**Who it is for**
- A university team that enters yearly Mars-analogue rover contests. It builds one rover a year to a fixed event date and repairs it in the field between runs.

**Product**
- A wheeled planetary rover with a robotic arm and gripper, driven by an operator who can't see it directly.

**Driving**
- At least 0.8 m/s on firm, level ground; short climbs of 20°.
- Turns round on the spot.
- Keeps every wheel loaded with one on a 200 mm rock, and straddles such rocks.
- Survives driving off an 80 mm ledge.

**Arm**
- Holds 8 kg up to 0.6 m from its shoulder, measured level, and 3 kg at full stretch.
- Reaches at least 1 m from the shoulder, and the ground ahead of the wheels.
- Sets an object at any angle; grips objects up to 60 mm wide.
- Tool interface: ISO 9409-1-50-4-M6.

**Limits**
- Ready to run: 50 kg at most.
- Arm folded: 1.3 m long, 1.2 m wide, 1.5 m high.
- 45 minutes a charge; batteries changed without shutting down.
- Dust, sand, sun and drizzle, 5 to 35 °C.

**Safety and service**
- A red stop button on the outside cuts all motion. The arm must then keep its load, and the rover must stand still, also on a slope.
- A damaged wheel unit or gripper is exchanged within 30 minutes with hand tools.

**Making**
- A university workshop with job shops nearby: casting, machining, sheet metal, welding, moulding, printing, composites, electronics assembly and catalogue parts.

---

**1. What the ground and the load ask**

I budget 46.5 kg, but calculate with 51.5 kg, which the pieces come to. That is 51.5 × 9.81 / 4 = 126 N a wheel. The hard cases are a 20° climb, diagonal wheels on 200 mm rocks, an 80 mm drop, and 8 kg held out at 0.6 m.

**2. Four wheels, all steered**

- Six wheels climb better, but a driven and steered corner weighs about 5.5 kg. Two more would add 11 kg.
- Skid steering saves four motors. Turning on the spot with a friction of 0.8 would then ask 0.8 × 126 × 0.416 / 0.530 × 0.14 = 11 N m of each wheel, twice the motor's rated 5.5 N m.

So each wheel steers about an upright axis through its tyre, ±110°. The wheelbase is 832 mm, the track 656 mm and the wheel diameter 280 mm.

**3. Keeping four wheels down**

A rigid chassis would lift a wheel on the first rock. Each side therefore has two arms on separate pivots, coupled above by an acetal bow that is also a spring. The wheels sit 488 mm behind and 319 mm ahead of their pivots. The bow turns the front arm about 1.47 times as far, so both wheels move nearly equally, in opposite senses.

A bar under the floor links the two sides and leaves the electronics bay almost free: only its pivot's head stands about 12 mm above the floor. It swings ±8°, which gives the rear arms about ±20°. Diagonal wheels on 200 mm rocks need about 12°.

The arms are 35 × 3 tubes in 6061, which welds well. With 520 N on a wheel, about four times its standing load, the rear tube carries 520 × 333 / 2,225 = 78 MPa at the outer end of its lugs' welds. Welded 6061 yields near 110 MPa.

**4. A wheel with its motor inside**

The motor lies in a fixed sleeve, and the hub turns round it on two thin bearings about 115 mm apart, with the tyre's middle between them. A nylon tread band floats on rubber lattices, two 6 mm plies in each flank. I estimate 65 N/mm over the first 8 mm; this is still to be tested.

Steering runs on two tapered roller bearings, driven by equal gears at 57 mm centres. One dowel of the motor plate stands in a round hole, the other in a slot 4.04 wide and 5.04 long. The slot takes up errors of spacing and still keeps the plate from turning.

**5. An arm with a shared wrist**

Any position and angle needs six axes. From the shoulder, 385 + 545 + 55.5 + 170 mm gives 1.16 m to the middle of the grip. One size of strain wave joint serves base, shoulder and elbow, so there is one set of drawings and spares.

The wrist must hold 8 × 9.81 × 0.226 = 18 N m, plus about 1 N m of its own weight. A single 7 N m actuator can't. Two, working together through 20:32 belts and a bevel differential, give 2 × 7 × 1.6 = 22 N m, about 21 after losses. They also sit 91 mm back from the pitch axis.

| Axis | Needs, N m | Has, rated / peak |
|---|---|---|
| Wheel, 20° | 6.0, plus about 1.7 rolling | 5.5 / 12 |
| Steering, standing | 0.8 × 126 × 0.0325 = 3.3 | 3 / 7 |
| Base, full stretch on 20° | 76 × sin 20° = 26 | 87 / 229 |
| Shoulder, 8 kg at 0.6 m | 47 + 31 own weight | 87 / 229 |
| Shoulder, 3 kg at 1.16 m | 34 + 42 own weight | 87 / 229 |
| Elbow, 8 kg at 0.77 m | 60 + 18 own weight | 87 / 229 |
| Forearm roll, wrist bent | 19 | 23 / 40 |
| Wrist pitch | 19 | 21 / 33 |

The own-weight shares are estimates. The upper arm is a 30 × 2 tube in 7075: 78,000 / 1,155 = 68 MPa in bending. It is bonded into its sleeves, because 7075 doesn't weld well.

**6. A gripper that holds without power**

A lead screw, Tr8 × 2, closes two parallelogram fingers from 74 mm to zero. Its 740 N give at least 168 N a jaw, before friction. With a friction of 0.5 at the pads, 8 kg needs 78 N. The screw locks itself.

**7. Stopping, power and cables**

- The stop button has three contacts. Two cut the motor relays; the third cuts a separate brake supply, so all six arm brakes and the four in the wheel motors fall in whatever the motors generate. Relays, fuses and diodes aren't in the model yet, only a bare power board; their circuit must show that all motion stops.
- Six pack holders hang outside the body. Each pack is to get its own fuse and ideal diode, so that any can be changed while running. Three are fitted.
- Each corner has one trunk cable. It arches over the pivot to the steering housing, and a free 345 mm loop goes on to the leg. A 530 mm loop crosses the wrist.
- Two masts lift aerials and cameras above the body. Whether they serve a driver out of sight is to be tested.

**8. Making one a year**

No mould or die pays at this number, so shapes follow general machines:

- **Laser-cut plate and sheet:** cheeks, ribs, links and walls. Close bores are milled or reamed afterwards; those of the arm's joint brackets after welding.
- **Turned aluminium:** hubs, joint housings and shafts. Most threads and dowel holes are drilled in jigs.
- **Milled aluminium:** steering blocks, wrist block and fork plates.
- **Filament prints:** covers in ASA; rims, rack and pack holders in PETG. Each has a flat face to print on.
- **Sintered nylon:** tread bands, pulleys, gripper body and the domed joint covers. Steel sleeves carry the preload of the screws that hold pulleys and gripper body.
- **Bought:** motors, reducers, wrist actuators, bearings, seals, brakes, belts, packs, computer, radios, cameras, carbon tubes and 20 × 20 profile.

**9. Assembly and service**

1. Screw the frame together; add floor, differential bar and the welded nose.
2. Fit rack, computer, side walls, holders and rear wall.
3. Slide on the rocker arms; add link plates, bows and links.
4. Build each steering unit with its leg on the bench and screw it to its foot plate; then fit the wheel drive, also built on the bench, to the leg.
5. Join the arm from the base outward. Each joint's board goes on after the joint is in its bracket, because it is wider than the seat.
6. Fit masts, lay the cables, close the lid and slide in the packs.

Once its hood is off, the cables under it are unplugged and the trunk's gland is out of the hood, a steering unit comes off its foot plate with four M5 screws. The gripper, unplugged too and with its cable clip undone, comes off its adaptor with four M4. Packs lift out by hand.

**10. Check against the brief**

| Target | Verdict |
|---|---|
| 0.8 m/s | Met: 68 rpm × 0.88 m = 1.0 m/s |
| 20° climb | Torque is there for short runs, above the rating; grip and heating to be tested |
| Turn on the spot | Met: needs 52° of the 110° of steering and, standing, 3.3 N m, above the motor's rating but under its peak of 7 |
| 200 mm rocks | Met for wheel travel, 12° of 20°; 275 mm free under the bar's hub at rest |
| 80 mm ledge | To be tested; tyres and welds are the weak places. The fall brings 126 × 0.08 = 10 J a wheel, and the lattice takes ½ × 65 × 8² = 2 J by 520 N: the welds' peak load must be worked out first, and above 730 N the tubes need thicker walls |
| 8 kg at 0.6 m, 3 kg at full stretch | Torque is there at each axis, with the load's centre between the jaws; brackets, wrist gears and tipping to be tested |
| Reach 1 m, and the ground | Met: 1.16 m; ground 0.4 m ahead of the shoulder, past the wheels' 0.28 m, is √(0.4² + 0.64²) = 0.75 m off |
| Any angle; 60 mm grip | Angle partly met: six axes, but the wrist bends only 100° from the forearm's line. A question to the team: do its tasks need more? Grip met: 74 mm |
| Tool interface | Met: four M6 on 50 mm, pilot 31.5 mm, dowel 6 mm |
| 50 kg | **Missed:** about 51.5 kg; the arm, at about 11 kg, is the first place to save. The 1.5 kg too much must be milled out of its housings and brackets, the leg plates and the steering blocks, and their strength worked out again |
| Size, arm folded | Met: about 1.12 × 1.08 × 1.27 m, over leg cables and aerials |
| 45 minutes | Three packs hold 266 Wh, which allows 355 W on average; the draw is to be tested |
| Packs changed while running | Six holders for three packs let a fresh one in first; to be tested once the diodes are on the board |
| Dust, sand, sun, drizzle, temperature | To be tested. The pack holders' 10 mm lead holes, with two 3 mm leads in each, are open to the bay and need bushes |
| Stop: arm keeps its load | To be tested: the screw locks itself and six brakes fall in. The forearm's, of 0.3 N m, gives 0.3 × 120 = 36 N m against 19 with the wrist bent; one of 0.15 N m would give 18, and the load could swing down. The wrist's brakes have no rating yet; each must hold 19 / 3.2 = 6 N m at its actuator's output. The elbow's bracket is 91 mm deep, so that this brake and the board behind it clear the elbow's motor |
| Stop: rover stands still | Torque is there on 20°: the brakes hold 0.15 × 71 = 10.7 N m a wheel, against 6.0; grip to be tested |
| 30-minute exchange | To be tested |

Each wheel motor has a spring-applied brake of 0.15 N m. Without these four the rover would be 0.14 kg lighter, but would brake only electrically: after a stop on a slope it would creep, and could roll into someone before anybody chocks it. The wrist's pitch and roll share their actuators: with 8 kg held level, little torque is left for roll.

The model that follows doesn't have the lower weight yet; it needs it before release.

design.py (build123d, millimetres) builds the pieces and their assembly, and ends with product, the parts list, where each made piece names the folder of its shop programs. Part 1 of 6:

FILE: design.py
"""A four-wheel-steered planetary rover with linked rockers and a six-axis arm."""

from collections import defaultdict
from contextlib import contextmanager
from functools import cache
from math import acos, asin, atan2, cos, degrees, hypot, pi, radians, sin, sqrt, tan
from typing import NamedTuple

from build123d import *


# ---------------------------------------------------------------- stock and threads
SKIN, THIN, PLATE, STOUT, THICK, HEAVY = 1.21, 3.04, 4.76, 6.35, 7.94, 9.53  # sheet and plate as stocked
PITCH = {3: 0.5, 4: 0.7, 5: 0.8, 6: 1, 8: 1.25}
CORE = {3: 2.5, 4: 3.3, 5: 4.2, 6: 5, 8: 6.8}
CLEAR = {3: 3.4, 4: 4.5, 5: 5.5, 6: 6.6, 8: 9}
HEAD = {3: 5.5, 4: 7, 5: 8.5, 6: 10, 8: 13}
KEY = {3: 2.5, 4: 3, 5: 4, 6: 5, 8: 6}
SMALL_KEY = {3: 2, 4: 2.5, 5: 3, 6: 4, 8: 5}
PILOT = 2.3  # for 2.9 tapping screws in plastic
LEAD = 0.5  # lead-in chamfer
PRESS, LIGHT_PRESS, SHAFT_PRESS = 0.02, 0.01, 0.005  # interference of large bearings' seats, of small ones' bores, of rotor shafts
SLIDE, NIP = 0.02, 0.2  # play of a sliding seat; how far a clamped ring stands out of its seat
DOWEL_DEPTH = 6  # dowels are twice as long, and stand half in each piece
DOWEL_PLAY = 0.03  # a piece that slips over two pressed dowels is reamed so much over their size

# ---------------------------------------------------------------- wheel; z runs outboard from the steering axis
HALF_BASE, HALF_TRACK = 416, 328
WHEEL_R, CROWN_R, SHOULDER_R, TYRE_W = 140, 127, 110, 130
GROUSERS, GROUSER_SWEEP, TYRE_SEAM, TREAD, SEAM_RIB = 14, 12, 6.5, 3.5, 7
LATTICE_R, LATTICE_T, PLIES, CELLS, CELL_WALL = 108, 6, 2, 56, 1.4
CELL_ROWS = (((89.5, 1), (93, 1), (95, 0)), ((94, 0), (96.5, 1), (100, 1), (102.5, 0)), ((101.5, 0), (103.5, 1), (106.5, 1)))  # corners: radius, and on the cell's middle (0) or at its side (1)
RIM_D, SPOKES = 176, 10
HUB_D, HUB_END, HUB_PCD, EAR_PCD, BEAD_PCD, SEAL_PCD = 66, 78, 58, 100, 165, 72
INNER_BEARING, INNER_BEARING_Z = (45, 58, 7), -44.5
OUTER_BEARING = (50, 65, 7)
DRIVE_FACE, DRIVE_PCD, DRIVE_LENGTH, DRIVE_SHAFT, DRIVE_SOCKET = -37, 35, 148, 10, (12, 16, 11.4)
SEAL_W, SLEEVE_PCD, KEY_W, KEY_TOP = 6, 56, 3, 6.2
GROOVE_W, GROOVE_FLOOR = 11, 4
LEG_W, LEG_T, LEG_OUT, LEG_H = 84, 12.7, 121, 166
LEG_IN = LEG_OUT - LEG_T
CAP_PCD = 76
STRIP_SCREWS = [(x, y) for x in (-10, 10) for y in (50, 150)]

# ---------------------------------------------------------------- steering; z rises from the leg's top, x points away from the rocker
BLOCK_Z, BLOCK_TOP, BLOCK_BACK, BLOCK_W, BLOCK_R = 4, 119, -38, 80, 27
LOWER_TAPER, LOWER_TAPER_Z, UPPER_TAPER = (25, 47, 15), 14, (20, 47, 15.25)
UPPER_TAPER_TOP, SPINDLE_SEAL, GREASE_RING, SPINDLE_NUT = BLOCK_TOP - 2, (40, 50, 4), (46, 0.3), (32, 9.6)
SPINDLE_PCD, STOP_R = 30, 35
GEAR_MODULE, GEAR_TEETH, GEAR_W, GEAR_Z, GEAR_H, GEAR_BORE, BACKLASH = 1.5, 38, 8, 128, 16, 8, 0.12
STEER_X = GEAR_MODULE * GEAR_TEETH
STEER_PCD, STEER_BOSS, STEER_LENGTH, LEAD_WAY = 28, 20, 110, (34, -26)
BOLT_X = BLOCK_BACK + 6
PLATE_SCREWS, PLATE_DOWELS = ([(BOLT_X, -y), (BOLT_X, y)] for y in (16, 26))
DOWEL_SLOT_W, DOWEL_SLOT_TRAVEL = 4.04, 1  # the motor plate's second dowel stands in a slot that points at the first
MOTOR_BOARD_HOLES = [(x, y) for x in (-20, 24) for y in (-34, 34)]
FOOT_SCREWS = [(y, z) for y in (-32, 32) for z in (14, 88)]
FOOT_Z = 37
HOOD_Z, HOOD_TOP, HOOD_W, HOOD_NOSE, COVER_WALL, SEAM_X = 100, 205, 91, 94, 2.4, 38
HOOD_BACK = BLOCK_BACK - STOUT
HOOD_SCREW_Z, GLAND_Z, GLAND_X, GLAND_Y, GLAND_BOSS = 109, 183, -24, 12, 8
COVER_H = 95.5
SIDE_SCREWS, NOSE_SCREWS, NOSE_SCREW_Y = (-22, 22), (-38, 38), 41
COVER_MID = BLOCK_Z + COVER_H / 2

# ---------------------------------------------------------------- rockers; points are (x, z)
FRONT_PIVOT, REAR_PIVOT = (97, 462), (72, 411)
BOW_FRONT, BOW_REAR, BOW_T = (61, 508), (-48, 432), 19.6
LEVER_PIN, BAR_END = (28, 284), (-85, 292)
FOOT = (HALF_BASE + HOOD_BACK, WHEEL_R + LEG_H + FOOT_Z)
TUBE_D, TUBE_WALL = 35, 3
BOSS_D, BOSS_L, BOSS_Y = 42, 88, 270
PIN_D, PIN_L, CROSS_D = 30, 215, 34  # the pins reach in past the cheeks, and share the bending at their welds
BUSH_FLANGE, END_PLAY = 2, 0.2
PIN_END = BOSS_Y + BOSS_L + BUSH_FLANGE + END_PLAY
LUG_GAP = 20
BAR_D, BAR_L, BAR_SWING = 22, 600, 8
BAR_SLEEVE_D, BAR_SLEEVE_WALL, BAR_SLEEVE_L, BAR_BEARERS = 26, 1.9, 400, 46
BALL_W, ROD_END_REACH = 9, 23
BAR_SCREWS = [(x, y) for x in (-BAR_BEARERS, BAR_BEARERS) for y in (-12, 12)]
STOP_SCREWS, STOP_FOOT, STOP_DROP, BUFFER_T, BUFFER_W, BUFFER_SCREW = (-72, -28, 28, 72), 10, 54, 4, 24, 6

# ---------------------------------------------------------------- body
PROFILE, LIP = 20, 1.6
BODY_REAR, BODY_FRONT, RAIL_FRONT, BODY_Y, BODY_Z, BODY_TOP = -440, 40, 125, 185, 337, 508
RAIL_Y, LOW_Z, HIGH_Z = BODY_Y - PROFILE / 2, BODY_Z + PROFILE / 2, BODY_TOP - PROFILE / 2
POST_X = (BODY_REAR + 1.5 * PROFILE, BODY_FRONT - PROFILE / 2)
HIGH_CROSS_X = (BODY_REAR + PROFILE / 2, RAIL_FRONT - PROFILE / 2)
LOW_CROSS_X = (BODY_REAR + PROFILE / 2, BAR_END[0] - BAR_BEARERS, BAR_END[0] + BAR_BEARERS, BODY_FRONT - 1.5 * PROFILE)
NOSE_Z, NOSE_TIP, NOSE_TIP_Y, RIB_Y = BODY_TOP - PROFILE, 360, 68, 58
ARM_X, ARM_PLATE = 275, 124
ARM_PLATE_SCREWS = [(x, y) for x in (-52, 52) for y in (-46, 46)]
BASE_CLOCKING, BASE_COVER_SCREWS = 90, [(50, 0), (-68, -37), (-68, 37)]  # the base joint's plugs face the rear
BASE_COVER_R, BASE_COVER_TAIL, BASE_COVER_H, BASE_COVER_RIM, BASE_WAY_Z = 42, (78, 30), 72, 3.5, -52
CHEEK_SCREWS = [(62, HIGH_Z), (98, HIGH_Z), (POST_X[1], 385), (POST_X[1], 455)]
CHEEK_PIN, CHEEK_PINS, CHEEK_TONGUE = 10, {"Top rail": (80, HIGH_Z), "Bottom rail": (-4, LOW_Z)}, (-14, 355)  # dowels carry the pitch moment from the nose into the rails
CHEEK_WAY, NOSE_WAY, LID_WAY, CLIP_Y = (65, 462), (175, 0), (-400, 0), 20  # cable ways
FRONT_WAYS = [(-145, 462), (145, 462), (0, 378)]
MAST_CABLES = {"Radio 1": (-5, 6, 5), "Radio 2": (2, 8, 4), "Access point": (7, 1, 5), "Cooled transmitter": (-4, -6, 4), "Video transmitter": (4, -7, 3), "Small camera": (-9, 0, 2), "Mast camera": (0, 1, 2)}  # place in the lid's grommet, diameter
TRUNK_OFFSET, CAMERA_OFFSET, CORNER_OFFSET = -2.8, 3.6, 4  # trunks lie side by side
SEALS = {"Lid": (34, list(MAST_CABLES.values())), "Wall": (22, [(0, k * CORNER_OFFSET, 7) for k in (-1, 1)]), "Trunk": (22, [(TRUNK_OFFSET, 0, 7), (CAMERA_OFFSET, 0, 5)])}  # the bay's grommets: hole, and a bore for each cable
GROMMETS = {"Plate": (20, PLATE, 16), "Lead": (8, PLATE, 4.5), "Cover": (20, COVER_WALL, 16)}  # hole, sheet, bore
FRONT_SCREWS = [(y, z) for y in (-RAIL_Y, RAIL_Y) for z in (372, 425)]
REAR_SCREWS = [(y, z) for y in (-112, 112) for z in (LOW_Z, HIGH_Z)]
RETURN_Y, RETURN_DEPTH, RETURN_R = RAIL_Y - PROFILE / 2 - 0.2, 26, 1.5  # the rear wall turns forward along the posts, and closes the corners
FLOOR_SCREWS = [(-380, y) for y in (-RAIL_Y, RAIL_Y)]
LID_SCREWS = [(x, y) for x in (-380, 80) for y in (-RAIL_Y, RAIL_Y)]
SIDE_WALL_SCREWS = [(-360, LOW_Z), (-360, HIGH_Z), (-20, LOW_Z)]
SHIELD_Y, SHIELD_W = 134, 78
SHIELD_SCREWS = [(135, -22), (135, 22)]
CHEEK_EDGE = [(48, BODY_Z), (128, 440)]
HOLDER_X, HOLDER_W, HOLDER_T, SHELF, PACK_WAY, LATCH_Y = (-276, -198, -120), 72, 6, 42, 27, 192
CASE_W, CASE_D, CASE_H, CASE_FLOOR, CASE_PLAY = 56, 42, 157, 8, 0.3
PACK_Z, PLUG_CUPS = CASE_FLOOR + 12, (-3.6, 3.6)  # the pack stands on ledges, over its leads
CASE_SCREWS = [(-28.6, -17.8), (28.6, -17.8)]
DISPLAY, STOP_BUTTON, PUSH_BUTTONS, PORTS = (-36, 449), (-20, 388), ((2, 464), (2, 438)), ((-36, 399), (-36, 373))
DISPLAY_SCREWS = [(0, -31), (0, 31)]
NAME_PLATE_Z = 416
SOCKET_CLAMP_X = 4
STOP_X = BAR_SLEEVE_D / 2 / cos(radians(BAR_SWING)) + RAIL_Y * tan(radians(BAR_SWING)) + BUFFER_T  # from the bar at rest
RACK_X, RACK_L, RACK_W, RACK_T, RACK_BOSS = -281, 276, 290, 3, 10
RACK_SCREWS = [(x, y) for x in (-128, 128) for y in (-133, 133)]
POWER_AT, POWER_SIZE = (62, 0), (140, 150)
POWER_POSTS = [(-65, -30), (-65, 25), (65, -40), (65, 25), (0, -70), (0, 71)]  # back the board where plugs and fuses are pushed in
PACK_PLUGS = [(x, 64) for x in range(-40, 41, 16)]
RAIL_PLUGS = {"WHEELS": [(-11, -40 - 8 * k) for k in range(4)], "ARM": [(25, -40), (25, -60)]}
MONITOR_PLUG = (-59, 50)
LOGIC_PLUGS = {name: (45, -34 - 9 * k) for k, name in enumerate(("Converter 12 V", "Converter 5 V", "Master board"))}
CONTROL_PLUGS = {name: (60, 58 - 9 * k) for k, name in enumerate(("On button", "Off button", "Stop button", "Brakes"))}
RESISTOR_PLUGS = {"Dump": (-59, 4), "Chopper": (-59, -22)}
RESISTORS = (("Dump resistor", 115), ("Chopper resistor", -55), ("Chopper resistor", -125))  # on the floor, between the bar's bearers
RESISTOR_SCREWS, RESISTOR_FOOT, RESISTOR_TAG = [(-10.7, -19.9), (10.7, 19.9)], 2.4, (31, 8)
MASTER_AT, MASTER_SIZE = (-66, 90), (100, 70)
MASTER_ROWS = {29: ("left front", "left rear", "right front", "right rear", "Arm"), 20: ("Gripper", "Power board", "Programming", "Computer link", "Computer"),
               -20: ("Radio 1", "Radio 2", "Access point", "Mast camera", "Cooled transmitter"), -29: ("Video transmitter", "Small camera", "Arm cameras", "left display", "right display")}
MASTER_PLUGS = {name: (15 * k - 30, y) for y, names in MASTER_ROWS.items() for k, name in enumerate(names)} | {"Logic rail": (-44, 15), "Converter 12 V": (-44, 0), "Converter 5 V": (-44, -15)}
GRIP_BOARD_AT, COMPUTER_AT, CONVERTER_AT = (-60, 8), (-66, -86), ((70, -110), (70, 110))
COMPUTER_SIZE, COMPUTER_EARS, CONVERTER_EARS = (110, 80, 45), 62, 36

# ---------------------------------------------------------------- masts
MAST_D, MAST_Y, MAST_OFFSET, MAST_TOP, MAST_FEET = 25, 166, 17, 1117, {"Left mast": 302, "Right mast": 335}
CLAMP_H, CLAMP_SCREWS, CLAMP_FOOT, PINCH_X, EAR_Y, SLIT = 19, (23, 35), 7, -22, 6, 2.5
CLAMP_WALL, CLAMP_PINCH = 2.5, 22
COLLAR_H, COLLAR_PAD, COLLAR_SCREW, PAD_T = 18, 20, 15, 3
OUTRIGGER_L, OUTRIGGER_PAD, RADIO_SCREWS = 100, 5, (-15, 15)
OUTRIGGERS = ((970, 135, 0), (757, 135, 180))  # height, bearing, and which way up
LEFT_GEAR = (("Mast camera", 866, 77), ("Access point", 1050, 0))  # height, bearing
RIGHT_GEAR = (("Action camera", 675, -45), ("Action camera", 747, 135), ("Cooled transmitter", 865, -90), ("Video transmitter", 1000, 135), ("Small camera", 1070, 0))


# ---------------------------------------------------------------- arm
class Size(NamedTuple):
    """A strain wave joint. z runs from its mounting face toward the output."""

    name: str
    od: float
    screw: int  # of circular spline and retainer
    spline: tuple  # outside, width, bolt circle
    cup: tuple  # pitch diameter, depth, boss, its bore, its bolt circle, screws, their size
    wave: tuple  # hub, its height, bore
    bearing: tuple  # crossed rollers: bore, outside, width
    bearing_z: float
    stator: tuple  # outside, stack, end winding, inside, rotor's bore
    retainer_pcd: float
    flange: tuple  # outside, bolt circle, screw
    dowels: tuple  # length of those through the circular spline, diameter of those in the flange
    board_d: float
    board_pcd: float
    board_angles: tuple
    brake: tuple  # outside, length, bolt circle, screws' length
    clip: tuple  # before the wave generator: groove, thickness
    standoff: float
    flutes: tuple  # diameter, their circle, depth

    head_sunk = property(lambda s: 2.5 if s.screw > 3 else 0)  # into the retainer
    brake_angles = property(lambda s: [a + 60 for a in s.board_angles])
    can = property(lambda s: s.stator[0] + 5)
    cup_z = property(lambda s: SPLINE_Z + s.spline[1] + s.cup[1])
    hollow = property(lambda s: s.cup[3] - 5)  # of the output hub
    seal = property(lambda s: (s.bearing[0] + 5, s.bearing[0] + 12))
    end_z = property(lambda s: s.bearing_z + s.bearing[2])
    length = property(lambda s: s.end_z + RETAINER_T + 1 + FLANGE_T)
    rod_ends = property(lambda s: (CAN_END - s.standoff + SENSOR_GAP, s.length + 2.5))


LARGE = Size("Large", 90, 4, (85, 10, 75), (63.5, 21.8, 40, 20, 30, 8, 6), (25, 5.2, 11), (40, 65, 10), 45, (60, 15, 3.5, 43, 33), 79, (70, 60, 5), (24, 6), 68, 54, (30, 150, 270), (46, 18, 40, 25), (10.5, 1), 25, (14, 88, 33))
SMALL = Size("Small", 68, 3, (60, 6.5, 54), (43.2, 21.4, 27.2, 11, 19, 6, 5), (19, 4.6, 8), (30, 55, 10), 41, (40, 14, 3.5, 25.5, 17), 61.5, (54, 44, 4), (20, 4), 50, 35, (90, 210, 330), (28, 18, 22, 25), (7.6, 0.8), 25, (11, 70, 32))
SPLINE_Z, STACK_Z, CAP_Z, CAN_END, RETAINER_T, FLANGE_T, PILOT_D = 8, -10, -29, -37, 5, 7, 20
FRONT_BEARING, FRONT_BEARING_Z, REAR_BEARING, MAGNET = (15, 24, 5), -6, (8, 16, 5), (6, 2.5)
ROD_D, ROD_WAY, ROD_BUSH, RING_MAGNET, SENSOR_GAP = 3, 4, (4.5, 3), (8, 2.5), 2.5  # a rod brings the output's angle back to the board
MOUNT_ANGLES, HOLD_ANGLES, PIN_ANGLES = (15, 45, 135, 195, 255, 315), (75, 165, 285), (105, 225, 345)  # no mounting screw lies in line with the forearm's board
RETAINER_ANGLES = range(15, 360, 30)
FLUTES = 12
FLANGE_ANGLES, FLANGE_PIN_ANGLES = (-35, 0, 35, 145, 180, 215), (60, 300)  # uneven, so that a link fits one way
CAN_ANGLES, CAN_SUNK, LEAD_ANGLES, LEAD_HOLE = (0, 120, 240), 0.4, (60, 180), 5
WAVE_Z, WAVE_TOP, SHAFT_TOP, CUP_BOSS = 8.5, 17.5, 20, 3
GUIDE_Z = {"base": 21, "shoulder": 42}
LARGE_PLUGS = {"Motor rail": (-7.5, 22.5), "Motor": (8.4, 22.5), "Bus": (-13.5, 1), "Sensors": (-21, 0), "Brake": (-20, -11), "Branch": (0, -17)}
SMALL_PLUGS = {"Motor rail": (-10, 16.5), "Motor": (10.5, 9.7), "Bus": (20.3, 1.5), "Sensors": (-13, 4), "Brake": (7.8, 18.6)}
UPPER_ARM, FOREARM, BRACKET_FACE, GUSSET = 385, 545, 37, 29
SHOULDER_BASE, ELBOW_BASE = (45, 59, LEG_T), (37, 91, THICK)  # half width, drop under the axis, thickness
SHOULDER_Z = NOSE_Z + THICK + LARGE.length + sum(SHOULDER_BASE[1:])
COVER_R, COVER_BACK, COVER_SCREW_ANGLES = 47.7, 3, (-60, 60)
NOTCH_W, SHOULDER_NOTCH_Z, ELBOW_NOTCH, ELBOW_WAY = 9, -43, (-8, -66), (8, -38)  # cable ways
ARM_TUBE_D, ARM_TUBE_WALL, SOCKET_D, SOCKET_ENDS, SOCKET_SCREW = 30, 2, 36, (-34, 72), 55
ARM_TUBE_Y = BRACKET_FACE + LARGE.length + STOUT + SOCKET_D / 2
FORE_SOCKET_L, FORE_FLANGE_T, FORE_TUBE_SEAT = 42, 6, 10
POSE = {"base": 0, "shoulder": -10, "elbow": 137, "forearm": -15, "pitch": -39.375, "roll": 12}

# wrist; z runs along the forearm from the pitch axis
BLOCK_ENDS, WRIST_X, WRIST_Y, BELT_CENTRES = (-125, -60), 28, 36.7, 91
FORK_SCREWS = [(x, -BELT_CENTRES + z) for x in (-22, 22) for z in (-26, 26)]
FORK_DOWELS = [(13 * k, -BELT_CENTRES + 26 * k) for k in (-1, 1)]
FORK_OUT = WRIST_Y + THICK
ACTUATOR_PCD, ACTUATOR_PILOT, PULLEY_Y, PULLEY_W, PULLEY_T = 46, 24, 56, 18, 19.5
SMALL_PCD, LARGE_PCD = 16, 18
SLEEVE_D, SHORT_SLEEVE, LONG_SLEEVE, SQUEEZE = 6, 6, 15, 0.1  # screws squeeze a printed piece down to steel sleeves, which take their preload
SHAFT_FLANGE, SHAFT_FLANGE_T, FORK_BOSS_D, FORK_BEARING_Y, FORK_BOSS_Y = 34, 4, 32, 37, 64
SLEEVED_T, SLEEVE_HOLE = SHORT_SLEEVE + SQUEEZE, SLEEVE_D + 0.1  # the pulleys' holes are drilled out after printing
PULLEY_SEAT = PULLEY_Y + PULLEY_T - SLEEVED_T
BELT_PITCH, BELT_W, BELT_TEETH, SMALL_TEETH, LARGE_TEETH = 5, 15, 63, 20, 32  # HTD 5M
IDLER, IDLER_D, IDLER_SLOT = (27.5, -52), 32, (24.5, 31)  # set in so far, it takes up the belt's 2 mm of slack; the belt bends backward over no less
IDLER_FOOT, IDLER_AXLE, IDLER_TOP = 18, 12, PULLEY_Y + PULLEY_W - 0.5
GIMBAL_X, GIMBAL_Y, GIMBAL_END, GIMBAL_SCREW_X, GIMBAL_DOWEL_X = 24, 28, 44, 16, 8.5
GIMBAL_D, GIMBAL_DISC_Z, GIMBAL_FOOT, CHEEK_SCREW_Z, PIN_WAY = 70, 32, 22.5, 26.5, 15.9
PITCH_BEARING, ROLL_BEARING = (12, 24, 6), SMALL.bearing  # the crossed rollers bear 8.3 kN standing: three times what 8 kg in the hand ask
ROLL_COVER_PCD, ROLL_COVER_BORE, ROLL_CLAMP_D, ROLL_CLAMP_PCD = 62, 44, 37, 23
BEVEL_MODULE, BEVEL_TEETH, BEVEL_PIN_Z = 2, 20, 24.8
TOOL_Z, TOOL_PCD, TOOL_PILOT = 55.5, 50, 31.5  # ISO 9409-1-50-4-M6

# gripper; z runs from the tool flange, the fingers open along x
CRANK_PIVOT, FOLLOWER_PIVOT, FINGER_LINK, LINK_W = (28, 72), (13, 94), 45, 9
FINGER_ANGLE, FINGER_SHUT, FINGER_OPEN = 20, 5, 65
FINGER_MID = (FINGER_SHUT + FINGER_OPEN) / 2
NUT_PIN_X, GRIP_Y, LINK_Y = 10, 14, 10.5
GRIP_MOTOR_Z, GRIP_MOTOR_D, GRIP_MOTOR_L, GRIP_ENCODER, GRIP_RPM = 52, 25, 50, (20, 9), 210
SCREW_D, SCREW_LEAD, SCREW_L = 8, 2, 38  # Tr8 x 2, which locks itself
ADAPTOR_D, ADAPTOR_T, ADAPTOR_BORE, ADAPTOR_PCD, GRIP_SPIGOT = 86, 6, 26, 74, (32, 3)
GRIP_FLANGE_TOP, SHROUD_TOP, SHROUD_ANGLES, GRIP_WAY_Z = ADAPTOR_T + SLEEVED_T, 46, (-20, 20, 160, 200), 16
GRIP_SCREWS = [(x, z) for x in (-13.5, 13.5) for z in (18, 44)]
GRIP_WAY, GRIP_LEAD_Z, HAND_CLIP_ANGLE, HAND_CLIP_EYE, HAND_CLIP_BORE = 7, 8.5, 160, (-11, 5.3), 8
JAW_SCREWS = (42, 56)
STALK_Y, STALK_Z = -84, 45

# ---------------------------------------------------------------- modelling aids
UP = (Align.CENTER, Align.CENTER, Align.MIN)
DOWN = (Align.CENTER, Align.CENTER, Align.MAX)
FLIP = Rot(180, 0, 0)
X, Y, Z = Vector(1, 0, 0), Vector(0, 1, 0), Vector(0, 0, 1)
ALU, BENT_ALU, HARD_ALU = "aluminium 6061-T6", "aluminium 5052-H32", "aluminium 7075-T6"
BRIGHT, ANODISED, WHITE, BLACK, GREY = "aluminium", "black anodised aluminium", "white plastic", "black plastic", "#55585c plastic"
PIECES = {}


def made(name, material, finish, **more):
    """Enters the piece that follows in the parts list, as made in the shop."""

    def enter(function):
        PIECES[name] = {"folder": function.__name__.removeprefix("make_"), "material": material, "finish": finish, **more}
        return cache(function)

    return enter


def listed(name, sold_as, material, finish, grams, **more):
    PIECES[name] = {"bought": sold_as, "material": material, "finish": finish, "grams": grams, **more}


def bought(*entry, **more):
    """Enters the piece that follows in the parts list, as bought."""
    listed(*entry, **more)
    return cache


def polar(r, angle):
    return r * cos(radians(angle)), r * sin(radians(angle))


def circle_of(pcd, angles):
    """Points on a bolt circle: a count, or the angles."""
    return [polar(pcd / 2, a) for a in ([k * 360 / angles for k in range(angles)] if isinstance(angles, int) else angles)]


def level(points, z=0, flip=False):
    """Places on the plane at z that look up, or down."""
    return [Pos(x, y, z) * (FLIP if flip else Location()) for x, y in points]


def facing(point, way):
    """A place whose z looks that way."""
    return Location(Plane(point, z_dir=way))


def thread(d, start, end, pitch=None, male=False):
    return {"male": male, "d": d, "pitch": pitch or PITCH[d], "from": list(start), "to": list(end)}


def threads(d, points, z0, z1):
    return [thread(d, (x, y, z0), (x, y, z1)) for x, y in points]


def outline(*corners, on=Plane.XY):
    """A face through corners (x, y), or (x, y, radius) where they are round."""
    with BuildSketch(on) as face:
        Polygon(*[c[:2] for c in corners], align=None)
        for x, y, radius in (c for c in corners if len(c) == 3):
            fillet(face.vertices().sort_by_distance((x, y, 0))[0], radius)
    return face.sketch


def both_sides(*corners):
    """The corners of one half, and their mirror image about x = 0."""
    return [*corners, *[(-c[0], *c[1:]) for c in reversed(corners) if c[0]]]


def half_section(*corners):
    """Half the section of a round piece, through corners (diameter, z), or (diameter, z, chamfer)."""
    spots, points = [Vector(c[0] / 2, c[1]) for c in corners], []
    for k, (corner, spot) in enumerate(zip(corners, spots)):
        beside = (spots[k - 1], spots[(k + 1) % len(spots)])
        points += [spot + (other - spot).normalized() * corner[2] for other in beside] if len(corner) == 3 else [spot]
    return outline(*[(p.X, p.Y) for p in points], on=Plane.XZ)


def ring_section(bore, outside, z0, z1, edge=0.3):
    return half_section((bore, z0, edge), (outside, z0, edge), (outside, z1, edge), (bore, z1, edge))


def drill(places, d, depth):
    """Holes into the piece being built, down from each place."""
    with Locations(*places):
        Cylinder(d / 2, depth, align=DOWN, mode=Mode.SUBTRACT)


def tap(places, m, depth):
    """Blind threads, drilled three pitches deeper."""
    drill(places, m, depth)
    drill(places, CORE[m], depth + 3 * PITCH[m])


def counterbore(places, m, sunk, depth):
    drill(places, CLEAR[m], depth)
    if sunk:
        drill(places, HEAD[m] + 0.5, sunk)


def countersink(places, m, depth, sunk=0):
    drill(places, CLEAR[m], depth)
    with Locations(*places):
        Cone(m / 2, 1.12 * m + sunk, 0.62 * m + sunk, align=DOWN, mode=Mode.SUBTRACT)


def ream(places, d):
    """Blind holes for dowels, drilled deeper than they are reamed."""
    drill(places, d, DOWEL_DEPTH + 0.5)
    drill(places, d - 0.2, DOWEL_DEPTH + 2.5)


def bearing_seat(places, d, depth):
    """Bores with a lead-in."""
    drill(places, d, depth)
    with Locations(*places):
        Cone(d / 2, d / 2 + LEAD, LEAD, align=DOWN, mode=Mode.SUBTRACT)


def block(x, y, z, mode=Mode.ADD):
    """A box between two values of each coordinate, added to or taken from the piece being built."""
    with Locations((sum(x) / 2, sum(y) / 2, sum(z) / 2)):
        Box(abs(x[1] - x[0]), abs(y[1] - y[0]), abs(z[1] - z[0]), mode=mode)


def rounded(w, h, r, z=0, at=(0, 0)):
    with BuildSketch(Plane.XY.offset(z)) as face, Locations(at):
        RectangleRounded(w, h, r)
    return face.sketch


def hexagon(flats, z=0):
    with BuildSketch(Plane.XY.offset(z)) as face:
        RegularPolygon(flats / 2, 6, major_radius=False)
    return face.sketch


def flat(d, depth, z):
    """A flat on the +x side of a shaft, between two values of z."""
    block((d / 2 - depth, d), (-d, d), z, Mode.SUBTRACT)


def involute(module, teeth, backlash, steps=4):
    """One flank of a 20 degree tooth from root to tip, as (radius, angle from the tooth's middle)."""
    pitch, pressure = module * teeth / 2, radians(20)
    base, root, tip = pitch * cos(pressure), pitch - 1.25 * module, pitch + module
    start = max(base, root)
    radii = [start + (tip - start) * k / steps for k in range(steps + 1)]
    half = (pi * module - backlash) / 4 / pitch + tan(pressure) - pressure
    flank = [(r, degrees(half - tan(acos(base / r)) + acos(base / r))) for r in radii]
    return [(root, flank[0][1])] * (root < base) + flank


# ================================================================ standard parts
@cache
def make_screw(m, length):
    with BuildPart() as screw:
        revolve(half_section((0, -length), (m, -length, 0.12 * m), (m, 0), (HEAD[m], 0), (HEAD[m], m, 0.08 * m), (0, m)), Axis.Z)
        extrude(hexagon(KEY[m], m), -0.55 * m, mode=Mode.SUBTRACT)
    return screw.part


@cache
def make_button_screw(m, length):
    head = {3: 5.7, 4: 7.6, 5: 9.5, 6: 10.5, 8: 14}[m]
    with BuildPart() as screw:
        revolve(half_section((0, -length), (m, -length, 0.12 * m), (m, 0), (head, 0), (head, 0.1 * m), (0.8 * head, 0.37 * m), (0.5 * head, 0.55 * m), (0, 0.55 * m)), Axis.Z)
        extrude(hexagon(SMALL_KEY[m], 0.55 * m), -0.4 * m, mode=Mode.SUBTRACT)
    return screw.part


@cache
def make_countersunk_screw(m, length):
    with BuildPart() as screw:
        revolve(half_section((0, -length), (m, -length, 0.1 * m), (m, -0.62 * m), (2.24 * m, 0), (0, 0)), Axis.Z)
        extrude(hexagon(SMALL_KEY[m]), -0.4 * m, mode=Mode.SUBTRACT)
    return screw.part


@cache
def make_set_screw(m, length):
    with BuildPart() as screw:
        revolve(half_section((0, -length), (m, -length, 0.12 * m), (m, 0), (0, 0)), Axis.Z)
        extrude(hexagon(m / 2), -m / 2, mode=Mode.SUBTRACT)
    return screw.part


@cache
def make_tapping_screw(d, length):
    with BuildPart() as screw:
        revolve(half_section((0, -length), (0.2 * d, -length), (d, 0.8 * d - length), (d, 0), (1.9 * d, 0), (1.9 * d, 0.45 * d), (1.25 * d, 0.83 * d), (0, 0.83 * d)), Axis.Z)
        with Locations((0, 0, 0.83 * d), Pos(0, 0, 0.83 * d) * Rot(0, 0, 90)):
            Box(d, 0.25 * d, 0.45 * d, align=DOWN, mode=Mode.SUBTRACT)
    return screw.part


@cache
def make_dowel(d, length):
    with BuildPart() as pin:
        revolve(half_section((0, 0), (d, 0, 0.3), (d, length, 0.3), (0, length)), Axis.Z)
    return pin.part


@cache
def make_nut(m, flats, height, collar=0):
    with BuildPart() as nut:
        extrude(hexagon(flats), height)
        if collar:
            Cylinder(0.47 * flats, height + collar, align=UP)
        Hole(m / 2)
    return nut.part


@cache
def make_ring(bore, outside, width):
    """A washer, spacer, magnet or stock tube."""
    with BuildPart() as ring:
        Cylinder(outside / 2, width, align=UP)
        if bore:
            Hole(bore / 2)
    return ring.part


@cache
def make_bearing_ring(size, outer):
    bore, outside, width = size
    race = (outside - bore) / 3
    with BuildPart() as ring:
        if outer:  # with balls or rollers, and seals
            revolve(half_section((bore + race + 0.1, 0.3), (outside - race, 0.3), (outside - race, 0), (outside, 0, 0.3), (outside, width, 0.3), (outside - race, width), (outside - race, width - 0.3), (bore + race + 0.1, width - 0.3)), Axis.Z)
        else:
            revolve(half_section((bore, 0, 0.3), (bore + race, 0), (bore + race, width), (bore, width, 0.3)), Axis.Z)
    return ring.part


@cache
def make_taper_ring(size, outer):
    bore, outside, width = size
    with BuildPart() as ring:
        if outer:
            revolve(half_section((outside - 3, 3.5), (outside, 3.5, 0.3), (outside, width, 0.5), (outside - 9, width)), Axis.Z)
        else:  # the cone with its rollers and cage
            revolve(half_section((bore, 0, 0.5), (bore + 9, 0), (outside - 4, 2), (outside - 3.1, 3.5), (outside - 8, width - 2.2), (bore + 5, width - 0.5), (bore, width - 0.5)), Axis.Z)
    return ring.part


@cache
def make_bush(bore, outside, length, flange, thickness):
    with BuildPart() as bush:
        revolve(half_section((bore, thickness), (flange, thickness), (flange, 0), (outside, 0), (outside, thickness - length, LEAD), (bore, thickness - length)), Axis.Z)
    return bush.part


@cache
def make_seal(lip, outside):
    with BuildPart() as seal:
        revolve(half_section((lip, 0.6), (lip + 1.5, 0), (lip + 2.5, 2.8), (outside - 2, 2.8), (outside - 2, 0), (outside, 0), (outside, 4), (lip + 1, 4)), Axis.Z)
    return seal.part


@cache
def make_shaft_clip(groove, thickness):
    with BuildPart() as ring:
        with BuildSketch():
            with Locations((0, 0.3)):
                Circle(groove / 2 + 1.3)
            with Locations((0, -groove / 2 - 1.2)):
                RectangleRounded(6, 3.6, 0.8)
                Rectangle(1, 6, mode=Mode.SUBTRACT)
                with Locations((-1.7, -0.5), (1.7, -0.5)):
                    Circle(0.6, mode=Mode.SUBTRACT)
            Circle(groove / 2, mode=Mode.SUBTRACT)
        extrude(amount=thickness)
    return ring.part


@cache
def make_standoff(length):
    with BuildPart() as post:
        extrude(hexagon(5.5), length)
        Cylinder(1.5, 6, align=DOWN)
        drill(level([(0, 0)], length), 3, min(7, length - 1))
    return post.part


@cache
def make_grommet(hole, sheet, bore):
    with BuildPart() as grommet:
        revolve(half_section((bore, -1.5, LEAD), (hole + 2.4, -1.5, 0.6), (hole + 2.4, 0), (hole, 0), (hole, sheet), (hole + 4, sheet), (hole + 4, sheet + 1.5, 0.6), (bore, sheet + 1.5, LEAD)), Axis.Z)
    return grommet.part


@cache
def make_sealing_grommet(place):
    hole, bores = SEALS[place]
    with BuildPart() as grommet:
        revolve(half_section((0, -1.5), (hole + 2.4, -1.5, 0.6), (hole + 2.4, 0), (hole, 0), (hole, SKIN), (hole + 4, SKIN), (hole + 4, SKIN + 1.5, 0.6), (0, SKIN + 1.5)), Axis.Z)
        for x, y, d in bores:
            drill(level([(x, y)], SKIN + 1.5), d, SKIN + 3)
    return grommet.part


@bought("Slot nut", "hammer nut for profile 20, slot 6, M4, steel", "mild steel", "zinc steel", 1.2, threads=threads(4, [(0, 0)], 1.3, -3.1))
def make_slot_nut():
    with BuildPart() as nut:
        revolve(half_section((4, -3.1), (8, -3.1), (10, -2.1), (10, 0), (5.8, 0), (5.8, 1.3), (4, 1.3)), Axis.Z)
        Box(5.9, 12, 8, mode=Mode.INTERSECT)
    return nut.part


@bought("Cable gland", "black nylon gland M16 x 1.5, thread 15 long, for 7 mm cable", "pa6", BLACK, 6, threads=[thread(16, (0, 0, 0), (0, 0, -15), 1.5, True)])
def make_cable_gland():
    with BuildPart() as gland:
        revolve(half_section((0, -15), (16, -15, 0.7), (16, 0), (18, 0), (18, 16), (16, 20), (12, 22), (0, 22)), Axis.Z)
        extrude(hexagon(19), 4.5)
        extrude(hexagon(19, 6), 8)
        Hole(3.75)
    return gland.part


# ================================================================ wheel
def crown(z):
    """Radius of the tyre's carcass."""
    return CROWN_R - (CROWN_R - SHOULDER_R) * (2 * z / TYRE_W) ** 2


def grouser_section(z):
    turn, foot, tip = GROUSER_SWEEP / 2 * (cos(2 * pi * z / TYRE_W) - 1), crown(z) - 1.2, crown(z) + WHEEL_R - CROWN_R
    return outline((foot - 0.6, -10), (tip, -0.8), (tip, 0.8), (foot - 0.6, 10), on=Plane.XY.offset(z).rotated((0, 0, turn)))


@made("Tyre half", "PA12", "#d8bda3 plastic")
def make_tyre_half():
    """Half the tread band, which floats on a rubber lattice in each flank."""
    half, land, shoulder, pitch = TYRE_W / 2, TYRE_W / 2 - PLIES * LATTICE_T, LATTICE_R - 1, 360 / GROUSERS
    inside = land - 3
    with BuildPart() as grouser:
        loft([grouser_section(half * k / 2) for k in range(-2, 3)])
    with BuildPart() as nub:
        loft([outline((foot, -6), (tip, -0.8), (tip, 0.8), (foot, 6), on=Plane.XY.offset(z)) for z, foot, tip in ((-16, CROWN_R - 3, CROWN_R - 1.5), (-8, CROWN_R - 2, CROWN_R + 6), (8, CROWN_R - 2, CROWN_R + 6), (16, CROWN_R - 3, CROWN_R - 1.5))], ruled=True)
    with BuildPart() as chamber:  # leaves a rib to glue at each seam
        with BuildSketch(Plane.XZ):
            with BuildLine():
                ThreePointArc((crown(inside) - TREAD, -inside), (CROWN_R - TREAD, 0), (crown(inside) - TREAD, inside))
                Polyline((crown(inside) - TREAD, inside), (RIM_D / 2, inside), (RIM_D / 2, -inside), (crown(inside) - TREAD, -inside))
            make_face()
        revolve(axis=Axis.Z, revolution_arc=178)
    with BuildPart() as tyre:
        with BuildSketch(Plane.XZ):
            with BuildLine():
                ThreePointArc((SHOULDER_R, -half), (CROWN_R, 0), (SHOULDER_R, half))
                for side in (-1, 1):
                    Polyline(*[(r, side * z) for r, z in ((SHOULDER_R, half), (LATTICE_R, half), (LATTICE_R, land), (shoulder, land), (shoulder, inside))])
                ThreePointArc((shoulder, -inside), (CROWN_R - TREAD - SEAM_RIB, 0), (shoulder, inside))
            make_face()
        revolve(axis=Axis.Z, revolution_arc=180)
        add(chamber.part, rotation=(0, 0, 1), mode=Mode.SUBTRACT)
        with PolarLocations(0, GROUSERS // 2, pitch - TYRE_SEAM, 180):
            add(grouser.part)
        with PolarLocations(0, GROUSERS // 2, pitch / 2 - TYRE_SEAM - 1, 180):
            add(nub.part)
    return tyre.part


@made("Tyre lattice", "rubber", "#d8bda3 rubber")
def make_tyre_lattice():  # a ring of open cells in each flank, glued up from two plies, springs and damps the wheel: about 65 N/mm over 8 mm, then harder
    with BuildPart() as lattice:
        with BuildSketch():
            Circle(LATTICE_R - 0.1)
            Circle(RIM_D / 2 + 0.1, mode=Mode.SUBTRACT)
            for k, row in enumerate(CELL_ROWS):
                side = [polar(r, out * (180 / CELLS - degrees(CELL_WALL / 2 / r))) for r, out in row]
                cell = outline(*side, *[(x, -y) for x, y in reversed(side) if y])
                with PolarLocations(0, CELLS, k * 180 / CELLS):
                    add(cell, mode=Mode.SUBTRACT)
        extrude(amount=LATTICE_T)
    return lattice.part


@made("Rim", "PETG", "#dfe1e0 plastic")
def make_rim():
    half, wall, hub_r = TYRE_W / 2, 2, HUB_D / 2 + 2.4
    with BuildPart() as rim:
        with BuildSketch(Plane.XY.offset(-half)) as web:  # curved spokes
            with BuildLine():
                ThreePointArc(polar(hub_r - 1, 0), polar(62, 15), polar(RIM_D / 2 - 1.5, 10))
                offset(amount=0.9, side=Side.BOTH)
            spoke = make_face(mode=Mode.PRIVATE)
            with PolarLocations(0, SPOKES):
                add(spoke)
            Circle(hub_r)
            add(Circle(RIM_D / 2 - 0.1, mode=Mode.PRIVATE) - Circle(RIM_D / 2 - wall, mode=Mode.PRIVATE))
            fillet([v for v in web.vertices() if hypot(v.X, v.Y) < RIM_D / 2 - 1], 1.5)
            Circle(hub_r - 1, mode=Mode.SUBTRACT)
        extrude(amount=TYRE_W)
        revolve(half_section((0, half - 5), (2 * hub_r, half - 5), (RIM_D - 14, half - 3), (RIM_D - 2 * wall, half), (0, half)), Axis.Z, mode=Mode.SUBTRACT)  # the outboard side is dished
        revolve(half_section((RIM_D - 14, -half), (RIM_D, -half, LEAD), (RIM_D, half, 1), (RIM_D - 12, half), (RIM_D - 12, half - 2), (RIM_D - 2 * wall, half - 8), (RIM_D - 2 * wall, 3 - half), (RIM_D - 14, 3 - half)), Axis.Z)
        revolve(half_section((HUB_D + 0.5, -half), (88, -half), (88, 3 - half), (2 * hub_r, 3 - half), (2 * hub_r, half - 3), (HUB_D + 0.5, half - 3, LEAD)), Axis.Z)
        with Locations(*level(circle_of(EAR_PCD - 6, range(45, 360, 90)) + circle_of(EAR_PCD, range(45, 360, 90)), -half)):
            Cylinder(6, 18, align=UP)
        with Locations(*level(circle_of(BEAD_PCD, 4), -half)):
            Cylinder(4.5, 11, align=UP)
        drill(level(circle_of(EAR_PCD, range(45, 360, 90)), -half, True), 3.1, 15)
        drill(level(circle_of(BEAD_PCD, 4), -half, True), PILOT, 9)
    return rim.part


@made("Bead ring", "acetal (POM)", "#2a2224 plastic")
def make_bead_ring():
    with BuildPart() as ring:
        with BuildSketch():
            Circle(RIM_D / 2 + 2)
            Circle(RIM_D / 2 - 7, mode=Mode.SUBTRACT)
            with PolarLocations(BEAD_PCD / 2, 4):
                Circle(5)
                Circle(1.6, mode=Mode.SUBTRACT)
        extrude(amount=3)
    return ring.part

@made("Hub disc", ALU, "dark grey anodised aluminium")
def make_hub_disc():
    with BuildPart() as disc:
        with BuildSketch() as face:
            Circle(46)
            with PolarLocations(EAR_PCD / 2, 4, 45):
                Circle(7)
            fillet([v for v in face.vertices() if v.X * v.Y and abs(hypot(v.X, v.Y) - 46) < 0.1], 8)
        extrude(amount=THIN)
        drill(level(circle_of(HUB_PCD, 8), THIN), CLEAR[5], THIN)
        drill(level(circle_of(EAR_PCD, range(45, 360, 90)), THIN), CLEAR[4], THIN)
    return disc.part


@made("Wheel hub", ALU, BRIGHT)
def make_wheel_hub():
    end, seat, small, large = -TYRE_W / 2, INNER_BEARING_Z, INNER_BEARING[1] - LIGHT_PRESS, OUTER_BEARING[1] - LIGHT_PRESS
    shoulder = HUB_END - OUTER_BEARING[2]
    with BuildPart() as hub:
        revolve(half_section((DRIVE_SHAFT, end), (HUB_D, end, 1), (HUB_D, 66), (79, 66, LEAD), (79, HUB_END, LEAD), (large, HUB_END, LEAD), (large, shoulder), (62, shoulder), (62, seat + 11), (small, seat + 7), (small, seat), (54, seat), (54, seat - 2.5), (DRIVE_SHAFT, seat - 2.5)), Axis.Z)
        block((0, KEY_TOP + 0.2), (-KEY_W / 2, KEY_W / 2), (end, seat - 2.5), Mode.SUBTRACT)  # keyway
        tap(level(circle_of(HUB_PCD, 8), end, True), 5, 10)
        tap(level(circle_of(SEAL_PCD, 4), HUB_END), 3, 7)
    return hub.part


@made("Seal ring", ALU, ANODISED)
def make_seal_ring():
    with BuildPart() as ring:
        revolve(half_section((54.6, 1), (61, 1), (61, 0), (81, 0, LEAD), (81, SEAL_W, LEAD), (54.6, SEAL_W, LEAD)), Axis.Z)
        counterbore(level(circle_of(SEAL_PCD, 4), SEAL_W), 3, 3, SEAL_W)
    return ring.part


@made("Motor sleeve", ALU, BRIGHT)
def make_motor_sleeve():
    nose, seat, clip = INNER_BEARING_Z - 0.5, INNER_BEARING_Z + INNER_BEARING[2] + 0.5, HUB_END - OUTER_BEARING[2]  # the inboard bearing floats
    small, large = INNER_BEARING[0] - SLIDE, OUTER_BEARING[0] - SLIDE  # these rings stand still under the load
    with BuildPart() as sleeve:
        revolve(half_section((25.1, nose, LEAD), (small, nose, LEAD), (small, seat), (47.5, seat), (47.5, clip - 9), (large, clip - 7), (large, clip - 2.15), (47, clip - 2.15), (47, clip), (large, clip), (large, HUB_END), (54, HUB_END), (54, HUB_END + SEAL_W + 1),
                             (65, HUB_END + SEAL_W + 1, LEAD), (65, LEG_IN, LEAD), (47.9, LEG_IN), (47.9, LEG_IN + 3.5, LEAD), (43, LEG_IN + 3.5, LEAD), (43, DRIVE_FACE), (25.1, DRIVE_FACE)), Axis.Z)
        counterbore(level(circle_of(DRIVE_PCD, 4), nose, True), 3, 3, DRIVE_FACE - nose)
        tap(level(circle_of(SLEEVE_PCD, 6), LEG_IN), 4, 10)
    return sleeve.part


@bought("Circlip", "shaft circlip DIN 471 50 x 2, groove 47 x 2.15", "spring steel", "blackened spring steel", 9.8, flexible=True)
def make_circlip():
    with BuildPart() as ring:
        with BuildSketch():
            with Locations((0, 1)):
                Circle(27.6)
            with Locations((0, -26)):
                RectangleRounded(16.3, 6.5, 1)
            Circle(23.5, mode=Mode.SUBTRACT)
            with Locations((0, -26)):
                Rectangle(6.3, 12, mode=Mode.SUBTRACT)
                with Locations((-5.6, -0.5), (5.6, -0.5)):
                    Circle(1.25, mode=Mode.SUBTRACT)
        extrude(amount=2)
    return ring.part


def gear_motor(d, gearbox, length, boss, shaft, pcd):
    """A planetary gear motor below its front face: gearbox, can and encoder."""
    with BuildPart() as motor:
        revolve(half_section((0, -length), (0.88 * d, -length, 1), (0.88 * d, 14 - length), (d - 0.4, 14 - length, 1), (d - 0.4, -gearbox), (d, -gearbox), (d, 0, 0.4), (boss, 0), (boss, 2), (shaft + 0.2, 2), (shaft + 0.2, -6), (0, -6)), Axis.Z)
        drill(level(circle_of(pcd, 4)), 3, 7)
    return motor.part


WHEEL_MOTOR = "planetary gear motor 42 mm, 24 V 50 W, 71 to 1, 68 rpm, 5.5 N m, spring-applied brake 0.15 N m 24 V 4 W, encoder"


@bought("Wheel motor", WHEEL_MOTOR, "steel", "steel", 795, threads=threads(3, circle_of(DRIVE_PCD, 4), 0, -7))
def make_wheel_motor():
    with BuildPart() as motor:
        add(gear_motor(42, 56, DRIVE_LENGTH, 25, DRIVE_SHAFT, DRIVE_PCD))
        with Locations((0, 0, -DRIVE_LENGTH)):  # the cable's socket, in line with the leg's groove
            Box(*DRIVE_SOCKET, align=DOWN)
    return motor.part


@bought("Wheel motor shaft", WHEEL_MOTOR, "steel C45", "steel", 22)
def make_wheel_motor_shaft():
    with BuildPart() as shaft:
        revolve(half_section((0, -5.9), (DRIVE_SHAFT, -5.9), (DRIVE_SHAFT, 27, LEAD), (0, 27)), Axis.Z)
        block((0, KEY_TOP), (-KEY_W / 2, KEY_W / 2), (11, 25))  # key
    return shaft.part


# ================================================================ leg
@made("Leg upright", ALU, BRIGHT)
def make_leg_upright():
    with BuildPart() as upright:
        with BuildSketch():
            Circle(LEG_W / 2)
            Rectangle(LEG_W, LEG_H, align=(Align.CENTER, Align.MIN))
            Circle(24, mode=Mode.SUBTRACT)
        extrude(amount=LEG_T)
        block((-GROOVE_W / 2, GROOVE_W / 2), (0, LEG_H), (GROOVE_FLOOR, LEG_T), Mode.SUBTRACT)  # cable groove
        drill(level(circle_of(SLEEVE_PCD, 6), LEG_T), CLEAR[4], LEG_T)
        tap(level(circle_of(CAP_PCD, range(45, 360, 90)) + STRIP_SCREWS, LEG_T), 3, 7)
    return upright.part


@made("Leg top", ALU, BRIGHT)
def make_leg_top():
    with BuildPart() as top:
        extrude(outline(*both_sides((LEG_W / 2, -LEG_W / 2, 24), (LEG_W / 2, LEG_IN))), HEAVY)
        drill(level([(0, 0)], HEAVY), PILOT_D, HEAVY)
        drill(level(circle_of(SPINDLE_PCD, range(45, 360, 90)), HEAVY), CLEAR[5], HEAVY)
        drill(level(circle_of(2 * STOP_R, 2), HEAVY), 5, HEAVY)
    return top.part


@made("Leg gusset", ALU, BRIGHT)
def make_leg_gusset():
    with BuildPart() as gusset:
        extrude(outline((0, 0), (-52, 0), (-50, -3), (-3, -74), (0, -76)), STOUT)
    return gusset.part


@made("Axle cap", "ASA", WHITE)
def make_axle_cap():
    with BuildPart() as cap:
        revolve(half_section((65, 0), (83, 0), (83, 3), (72, 9), (72, 22, 2), (0, 22), (0, 19.6), (65, 19.6)), Axis.Z)
        counterbore(level(circle_of(CAP_PCD, range(45, 360, 90)), 22), 3, 19, 22)
    return cap.part


@made("Cable strip", "ASA", WHITE)
def make_cable_strip():
    with BuildPart() as strip:
        with BuildSketch():
            with Locations((0, (42 + LEG_H) / 2)):
                Rectangle(22, LEG_H - 42)
            with Locations(*STRIP_SCREWS):
                Circle(4.5)
                Circle(CLEAR[3] / 2, mode=Mode.SUBTRACT)
        extrude(amount=3)
    return strip.part


# ================================================================ steering
SPINDLE_THREAD = UPPER_TAPER_TOP - 2


@made("Spindle", HARD_ALU, BRIGHT, threads=[thread(20, (0, 0, SPINDLE_THREAD), (0, 0, GEAR_Z), 1, True)])
def make_spindle():
    seat, top, journal, lip, flinger = LOWER_TAPER_Z, GEAR_Z + GEAR_H, LOWER_TAPER[0] + PRESS, SPINDLE_SEAL[0], BLOCK_Z - 1  # the foot shields the seal
    with BuildPart() as spindle:
        revolve(half_section((0, -5), (PILOT_D - 0.05, -5, LEAD), (PILOT_D - 0.05, 0), (2 * BLOCK_R, 0, LEAD), (2 * BLOCK_R, flinger, LEAD), (lip, flinger), (lip, seat - 2, 1), (32, seat - 2), (32, seat), (journal, seat), (journal, seat + 15), (24, seat + 17),
                             (24, 96), (20, 98), (20, GEAR_Z, 1), (GEAR_BORE, GEAR_Z), (GEAR_BORE, top, LEAD), (0, top)), Axis.Z)
        flat(GEAR_BORE, 1, (GEAR_Z, top))
        drill(level([(0, 0)], -5, True), 12, 90)
        tap(level(circle_of(SPINDLE_PCD, range(45, 360, 90)), 0, True), 5, 8.5)
    return spindle.part


@bought("Spindle nut", "self-locking slotted nut GUK M20 x 1, steel", "mild steel", "zinc steel", 30, threads=[thread(20, (0, 0, 0), (0, 0, SPINDLE_NUT[1]), 1)])
def make_spindle_nut():  # sets the bearings' preload
    outside, height = SPINDLE_NUT
    with BuildPart() as nut:
        revolve(ring_section(20, outside, 0, height, LEAD), Axis.Z)
        with PolarLocations(outside / 2, 4):
            Box(4, 4, height, align=UP, mode=Mode.SUBTRACT)
    return nut.part


@made("Steering block", ALU, BRIGHT)
def make_steering_block():
    lower, upper, cup = LOWER_TAPER_Z + LOWER_TAPER[2], UPPER_TAPER_TOP - UPPER_TAPER[2], LOWER_TAPER[1] - PRESS
    _, mouth, seal = SPINDLE_SEAL
    with BuildPart() as housing:
        with BuildSketch(Plane.XY.offset(BLOCK_Z)) as plan:
            Circle(BLOCK_R)
            with Locations((BOLT_X, 0)):
                Rectangle(12, BLOCK_W)
            fillet([v for v in plan.vertices() if v.X < 0 and abs(v.Y) < 20], 9)
        extrude(amount=BLOCK_TOP - BLOCK_Z)
        drill(level([(0, 0)], BLOCK_TOP), 43.5, BLOCK_TOP - BLOCK_Z)
        bearing_seat(level([(0, 0)], BLOCK_TOP), cup, BLOCK_TOP - upper)
        bearing_seat(level([(0, 0)], BLOCK_Z, True), mouth, seal)
        drill(level([(0, 0)], BLOCK_Z, True), cup, lower - BLOCK_Z)
        ream(level(PLATE_DOWELS, BLOCK_TOP), 4)
        tap(level(PLATE_SCREWS, BLOCK_TOP), 4, 10)
        drill([facing((BLOCK_BACK, y, z), (-1, 0, 0)) for y, z in FOOT_SCREWS], 5, 14)
        tap([facing((BOLT_X, side * BLOCK_W / 2, z), (0, side, 0)) for side in (-1, 1) for z in (HOOD_SCREW_Z, *[COVER_MID + dz for dz in SIDE_SCREWS])], 3, 8)
    return housing.part


@made("Motor plate", ALU, BRIGHT)
def make_motor_plate():
    with BuildPart() as plate:
        extrude(outline((BLOCK_BACK, -39.5, 3), (30, -39.5, 5), (STEER_X + 24, -17, 12), (STEER_X + 24, 17, 12), (30, 39.5, 5), (BLOCK_BACK, 39.5, 3)), PLATE)
        drill(level([(0, 0)], PLATE), 40, PLATE)
        drill(level([(STEER_X, 0)], PLATE), STEER_BOSS, PLATE)
        drill(level(PLATE_DOWELS[:1], PLATE), 4, PLATE)
        with BuildSketch(), Locations(PLATE_DOWELS[1]):  # the round hole places the plate, the slot keeps it from turning
            SlotCenterToCenter(DOWEL_SLOT_TRAVEL, DOWEL_SLOT_W, rotation=90)
        extrude(amount=PLATE, mode=Mode.SUBTRACT)
        drill(level([(STEER_X + x, y) for x, y in circle_of(STEER_PCD, range(45, 360, 90))], PLATE), CLEAR[3], PLATE)
        drill(level(PLATE_SCREWS, PLATE), CLEAR[4], PLATE)
        drill(level(MOTOR_BOARD_HOLES, PLATE), 3, PLATE)
        drill(level([LEAD_WAY], PLATE), GROMMETS["Lead"][0], PLATE)
    return plate.part


def gear_bore():
    """Its flat carries the torque; the set screw takes up the play."""
    with BuildSketch() as face:
        Circle(GEAR_BORE / 2 + 0.02)
        with Locations((GEAR_BORE - 0.97, 0)):
            Rectangle(GEAR_BORE, GEAR_BORE, mode=Mode.SUBTRACT)
    return face.sketch


@made("Steering gear", HARD_ALU, ANODISED)
def make_steering_gear():
    flank = involute(GEAR_MODULE, GEAR_TEETH, BACKLASH)
    tooth = [(r, -a) for r, a in flank] + flank[::-1]
    with BuildPart() as gear:
        extrude(outline(*[polar(r, a + k * 360 / GEAR_TEETH) for k in range(GEAR_TEETH) for r, a in tooth]), GEAR_W)
        revolve(half_section((0, GEAR_W), (20, GEAR_W), (20, GEAR_H, LEAD), (0, GEAR_H)), Axis.Z)
        extrude(gear_bore(), GEAR_H, mode=Mode.SUBTRACT)
        drill([facing((10, 0, GEAR_H - 4), (1, 0, 0))], 4, 10)
    return gear.part


STEERING_MOTOR = "planetary gear motor 36 mm, 12 V, 139 to 1, 60 rpm, 3 N m, encoder"


@bought("Steering motor", STEERING_MOTOR, "steel", "#2b2b2d paint", 430, threads=threads(3, circle_of(STEER_PCD, 4), 0, -7))
def make_steering_motor():
    return gear_motor(36, 40, STEER_LENGTH, STEER_BOSS - SLIDE, GEAR_BORE, STEER_PCD)


@bought("Steering motor shaft", STEERING_MOTOR, "steel C45", "steel", 12)
def make_steering_motor_shaft():
    top = GEAR_Z + GEAR_H - BLOCK_TOP
    with BuildPart() as shaft:
        revolve(half_section((0, -5.9), (GEAR_BORE, -5.9), (GEAR_BORE, top, LEAD), (0, top)), Axis.Z)
        flat(GEAR_BORE, 1, (top - GEAR_H, top))
    return shaft.part


def housing_plan(inset, z):
    """Plan of the steering housing: square at the rocker, with a rounded nose round the motor."""
    half = [(HOOD_BACK + inset, HOOD_W / 2 - inset, 3), (SEAM_X + 3, HOOD_W / 2 - inset, 7), (53, 38 - inset, 10), (HOOD_NOSE - inset, 36 - inset, 27 - inset)]
    return outline(*half, *[(x, -y, r) for x, y, r in reversed(half)], on=Plane.XY.offset(z))


def hood_glands(hand):
    """Mouths of the hood's two cable entries: outboard, and toward the rocker."""
    return [facing((GLAND_X, hand * (HOOD_W / 2 + GLAND_BOSS), GLAND_Z), (0, hand, 0)), facing((HOOD_BACK - GLAND_BOSS, hand * GLAND_Y, GLAND_Z), (-1, 0, 0))]


def hood(hand):
    def bevel(inset):
        return outline((HOOD_NOSE + 6 - inset, HOOD_TOP - 44), (HOOD_NOSE + 6, HOOD_TOP + 4), (HOOD_NOSE - 30 - inset, HOOD_TOP + 4), on=Plane.XZ)

    with BuildPart() as room:
        extrude(housing_plan(COVER_WALL, HOOD_Z), HOOD_TOP - HOOD_Z - COVER_WALL)
        extrude(bevel(3), HOOD_W, both=True, mode=Mode.SUBTRACT)
    with BuildPart() as cover:
        extrude(housing_plan(0, HOOD_Z), HOOD_TOP - HOOD_Z)
        extrude(bevel(0), HOOD_W, both=True, mode=Mode.SUBTRACT)
        add(room.part, mode=Mode.SUBTRACT)
        with Locations(*hood_glands(hand)):
            Cone(15, 12, GLAND_BOSS + 1, align=DOWN)
        drill(hood_glands(hand), 16.3, GLAND_BOSS + COVER_WALL + 1)
        for mouth in hood_glands(hand):  # a notch in each side of the bosses
            with Locations(Plane(mouth.position, Z.cross(mouth.z_axis.direction), mouth.z_axis.direction)), GridLocations(28, 0, 2, 1):
                Box(7, 4, GLAND_BOSS - 1, align=DOWN, mode=Mode.SUBTRACT)
        for side in (-1, 1):  # the covers' seam runs on up each flank
            block((SEAM_X - 1, SEAM_X), (side * (HOOD_W / 2 - 0.6), side * HOOD_W), (HOOD_Z, HOOD_TOP), Mode.SUBTRACT)
        for side in (-1, 1):  # pads for the screws
            extrude(outline((side * BLOCK_W / 2, HOOD_Z), (side * 44, HOOD_Z), (side * 44, HOOD_Z + 20), (side * BLOCK_W / 2, HOOD_Z + 15), on=Plane.YZ.offset(BOLT_X)), 6, both=True)
            countersink([facing((BOLT_X, side * HOOD_W / 2, HOOD_SCREW_Z), (0, side, 0))], 3, 6)
    return cover.part


@made("Left hood", "ASA", WHITE)
def make_left_hood():
    return hood(1)


@made("Right hood", "ASA", WHITE)
def make_right_hood():
    return hood(-1)


@made("Side cover", "ASA", WHITE)
def make_side_cover():
    inner, outer = BLOCK_W / 2, HOOD_W / 2
    with BuildPart() as cover:
        extrude(outline((BLOCK_BACK, inner), (BOLT_X + 6, inner), (BOLT_X + 8, outer - COVER_WALL), (22, outer - COVER_WALL), (26, 36.5), (SEAM_X, 36.5), (SEAM_X, outer - 0.8), (SEAM_X - 0.8, outer), (BLOCK_BACK, outer)), COVER_H / 2, both=True)
        countersink([facing((BOLT_X, outer, z), (0, 1, 0)) for z in SIDE_SCREWS], 3, 6)
        drill([facing((SEAM_X, NOSE_SCREW_Y, z), (1, 0, 0)) for z in NOSE_SCREWS], PILOT, 9)
    return cover.part
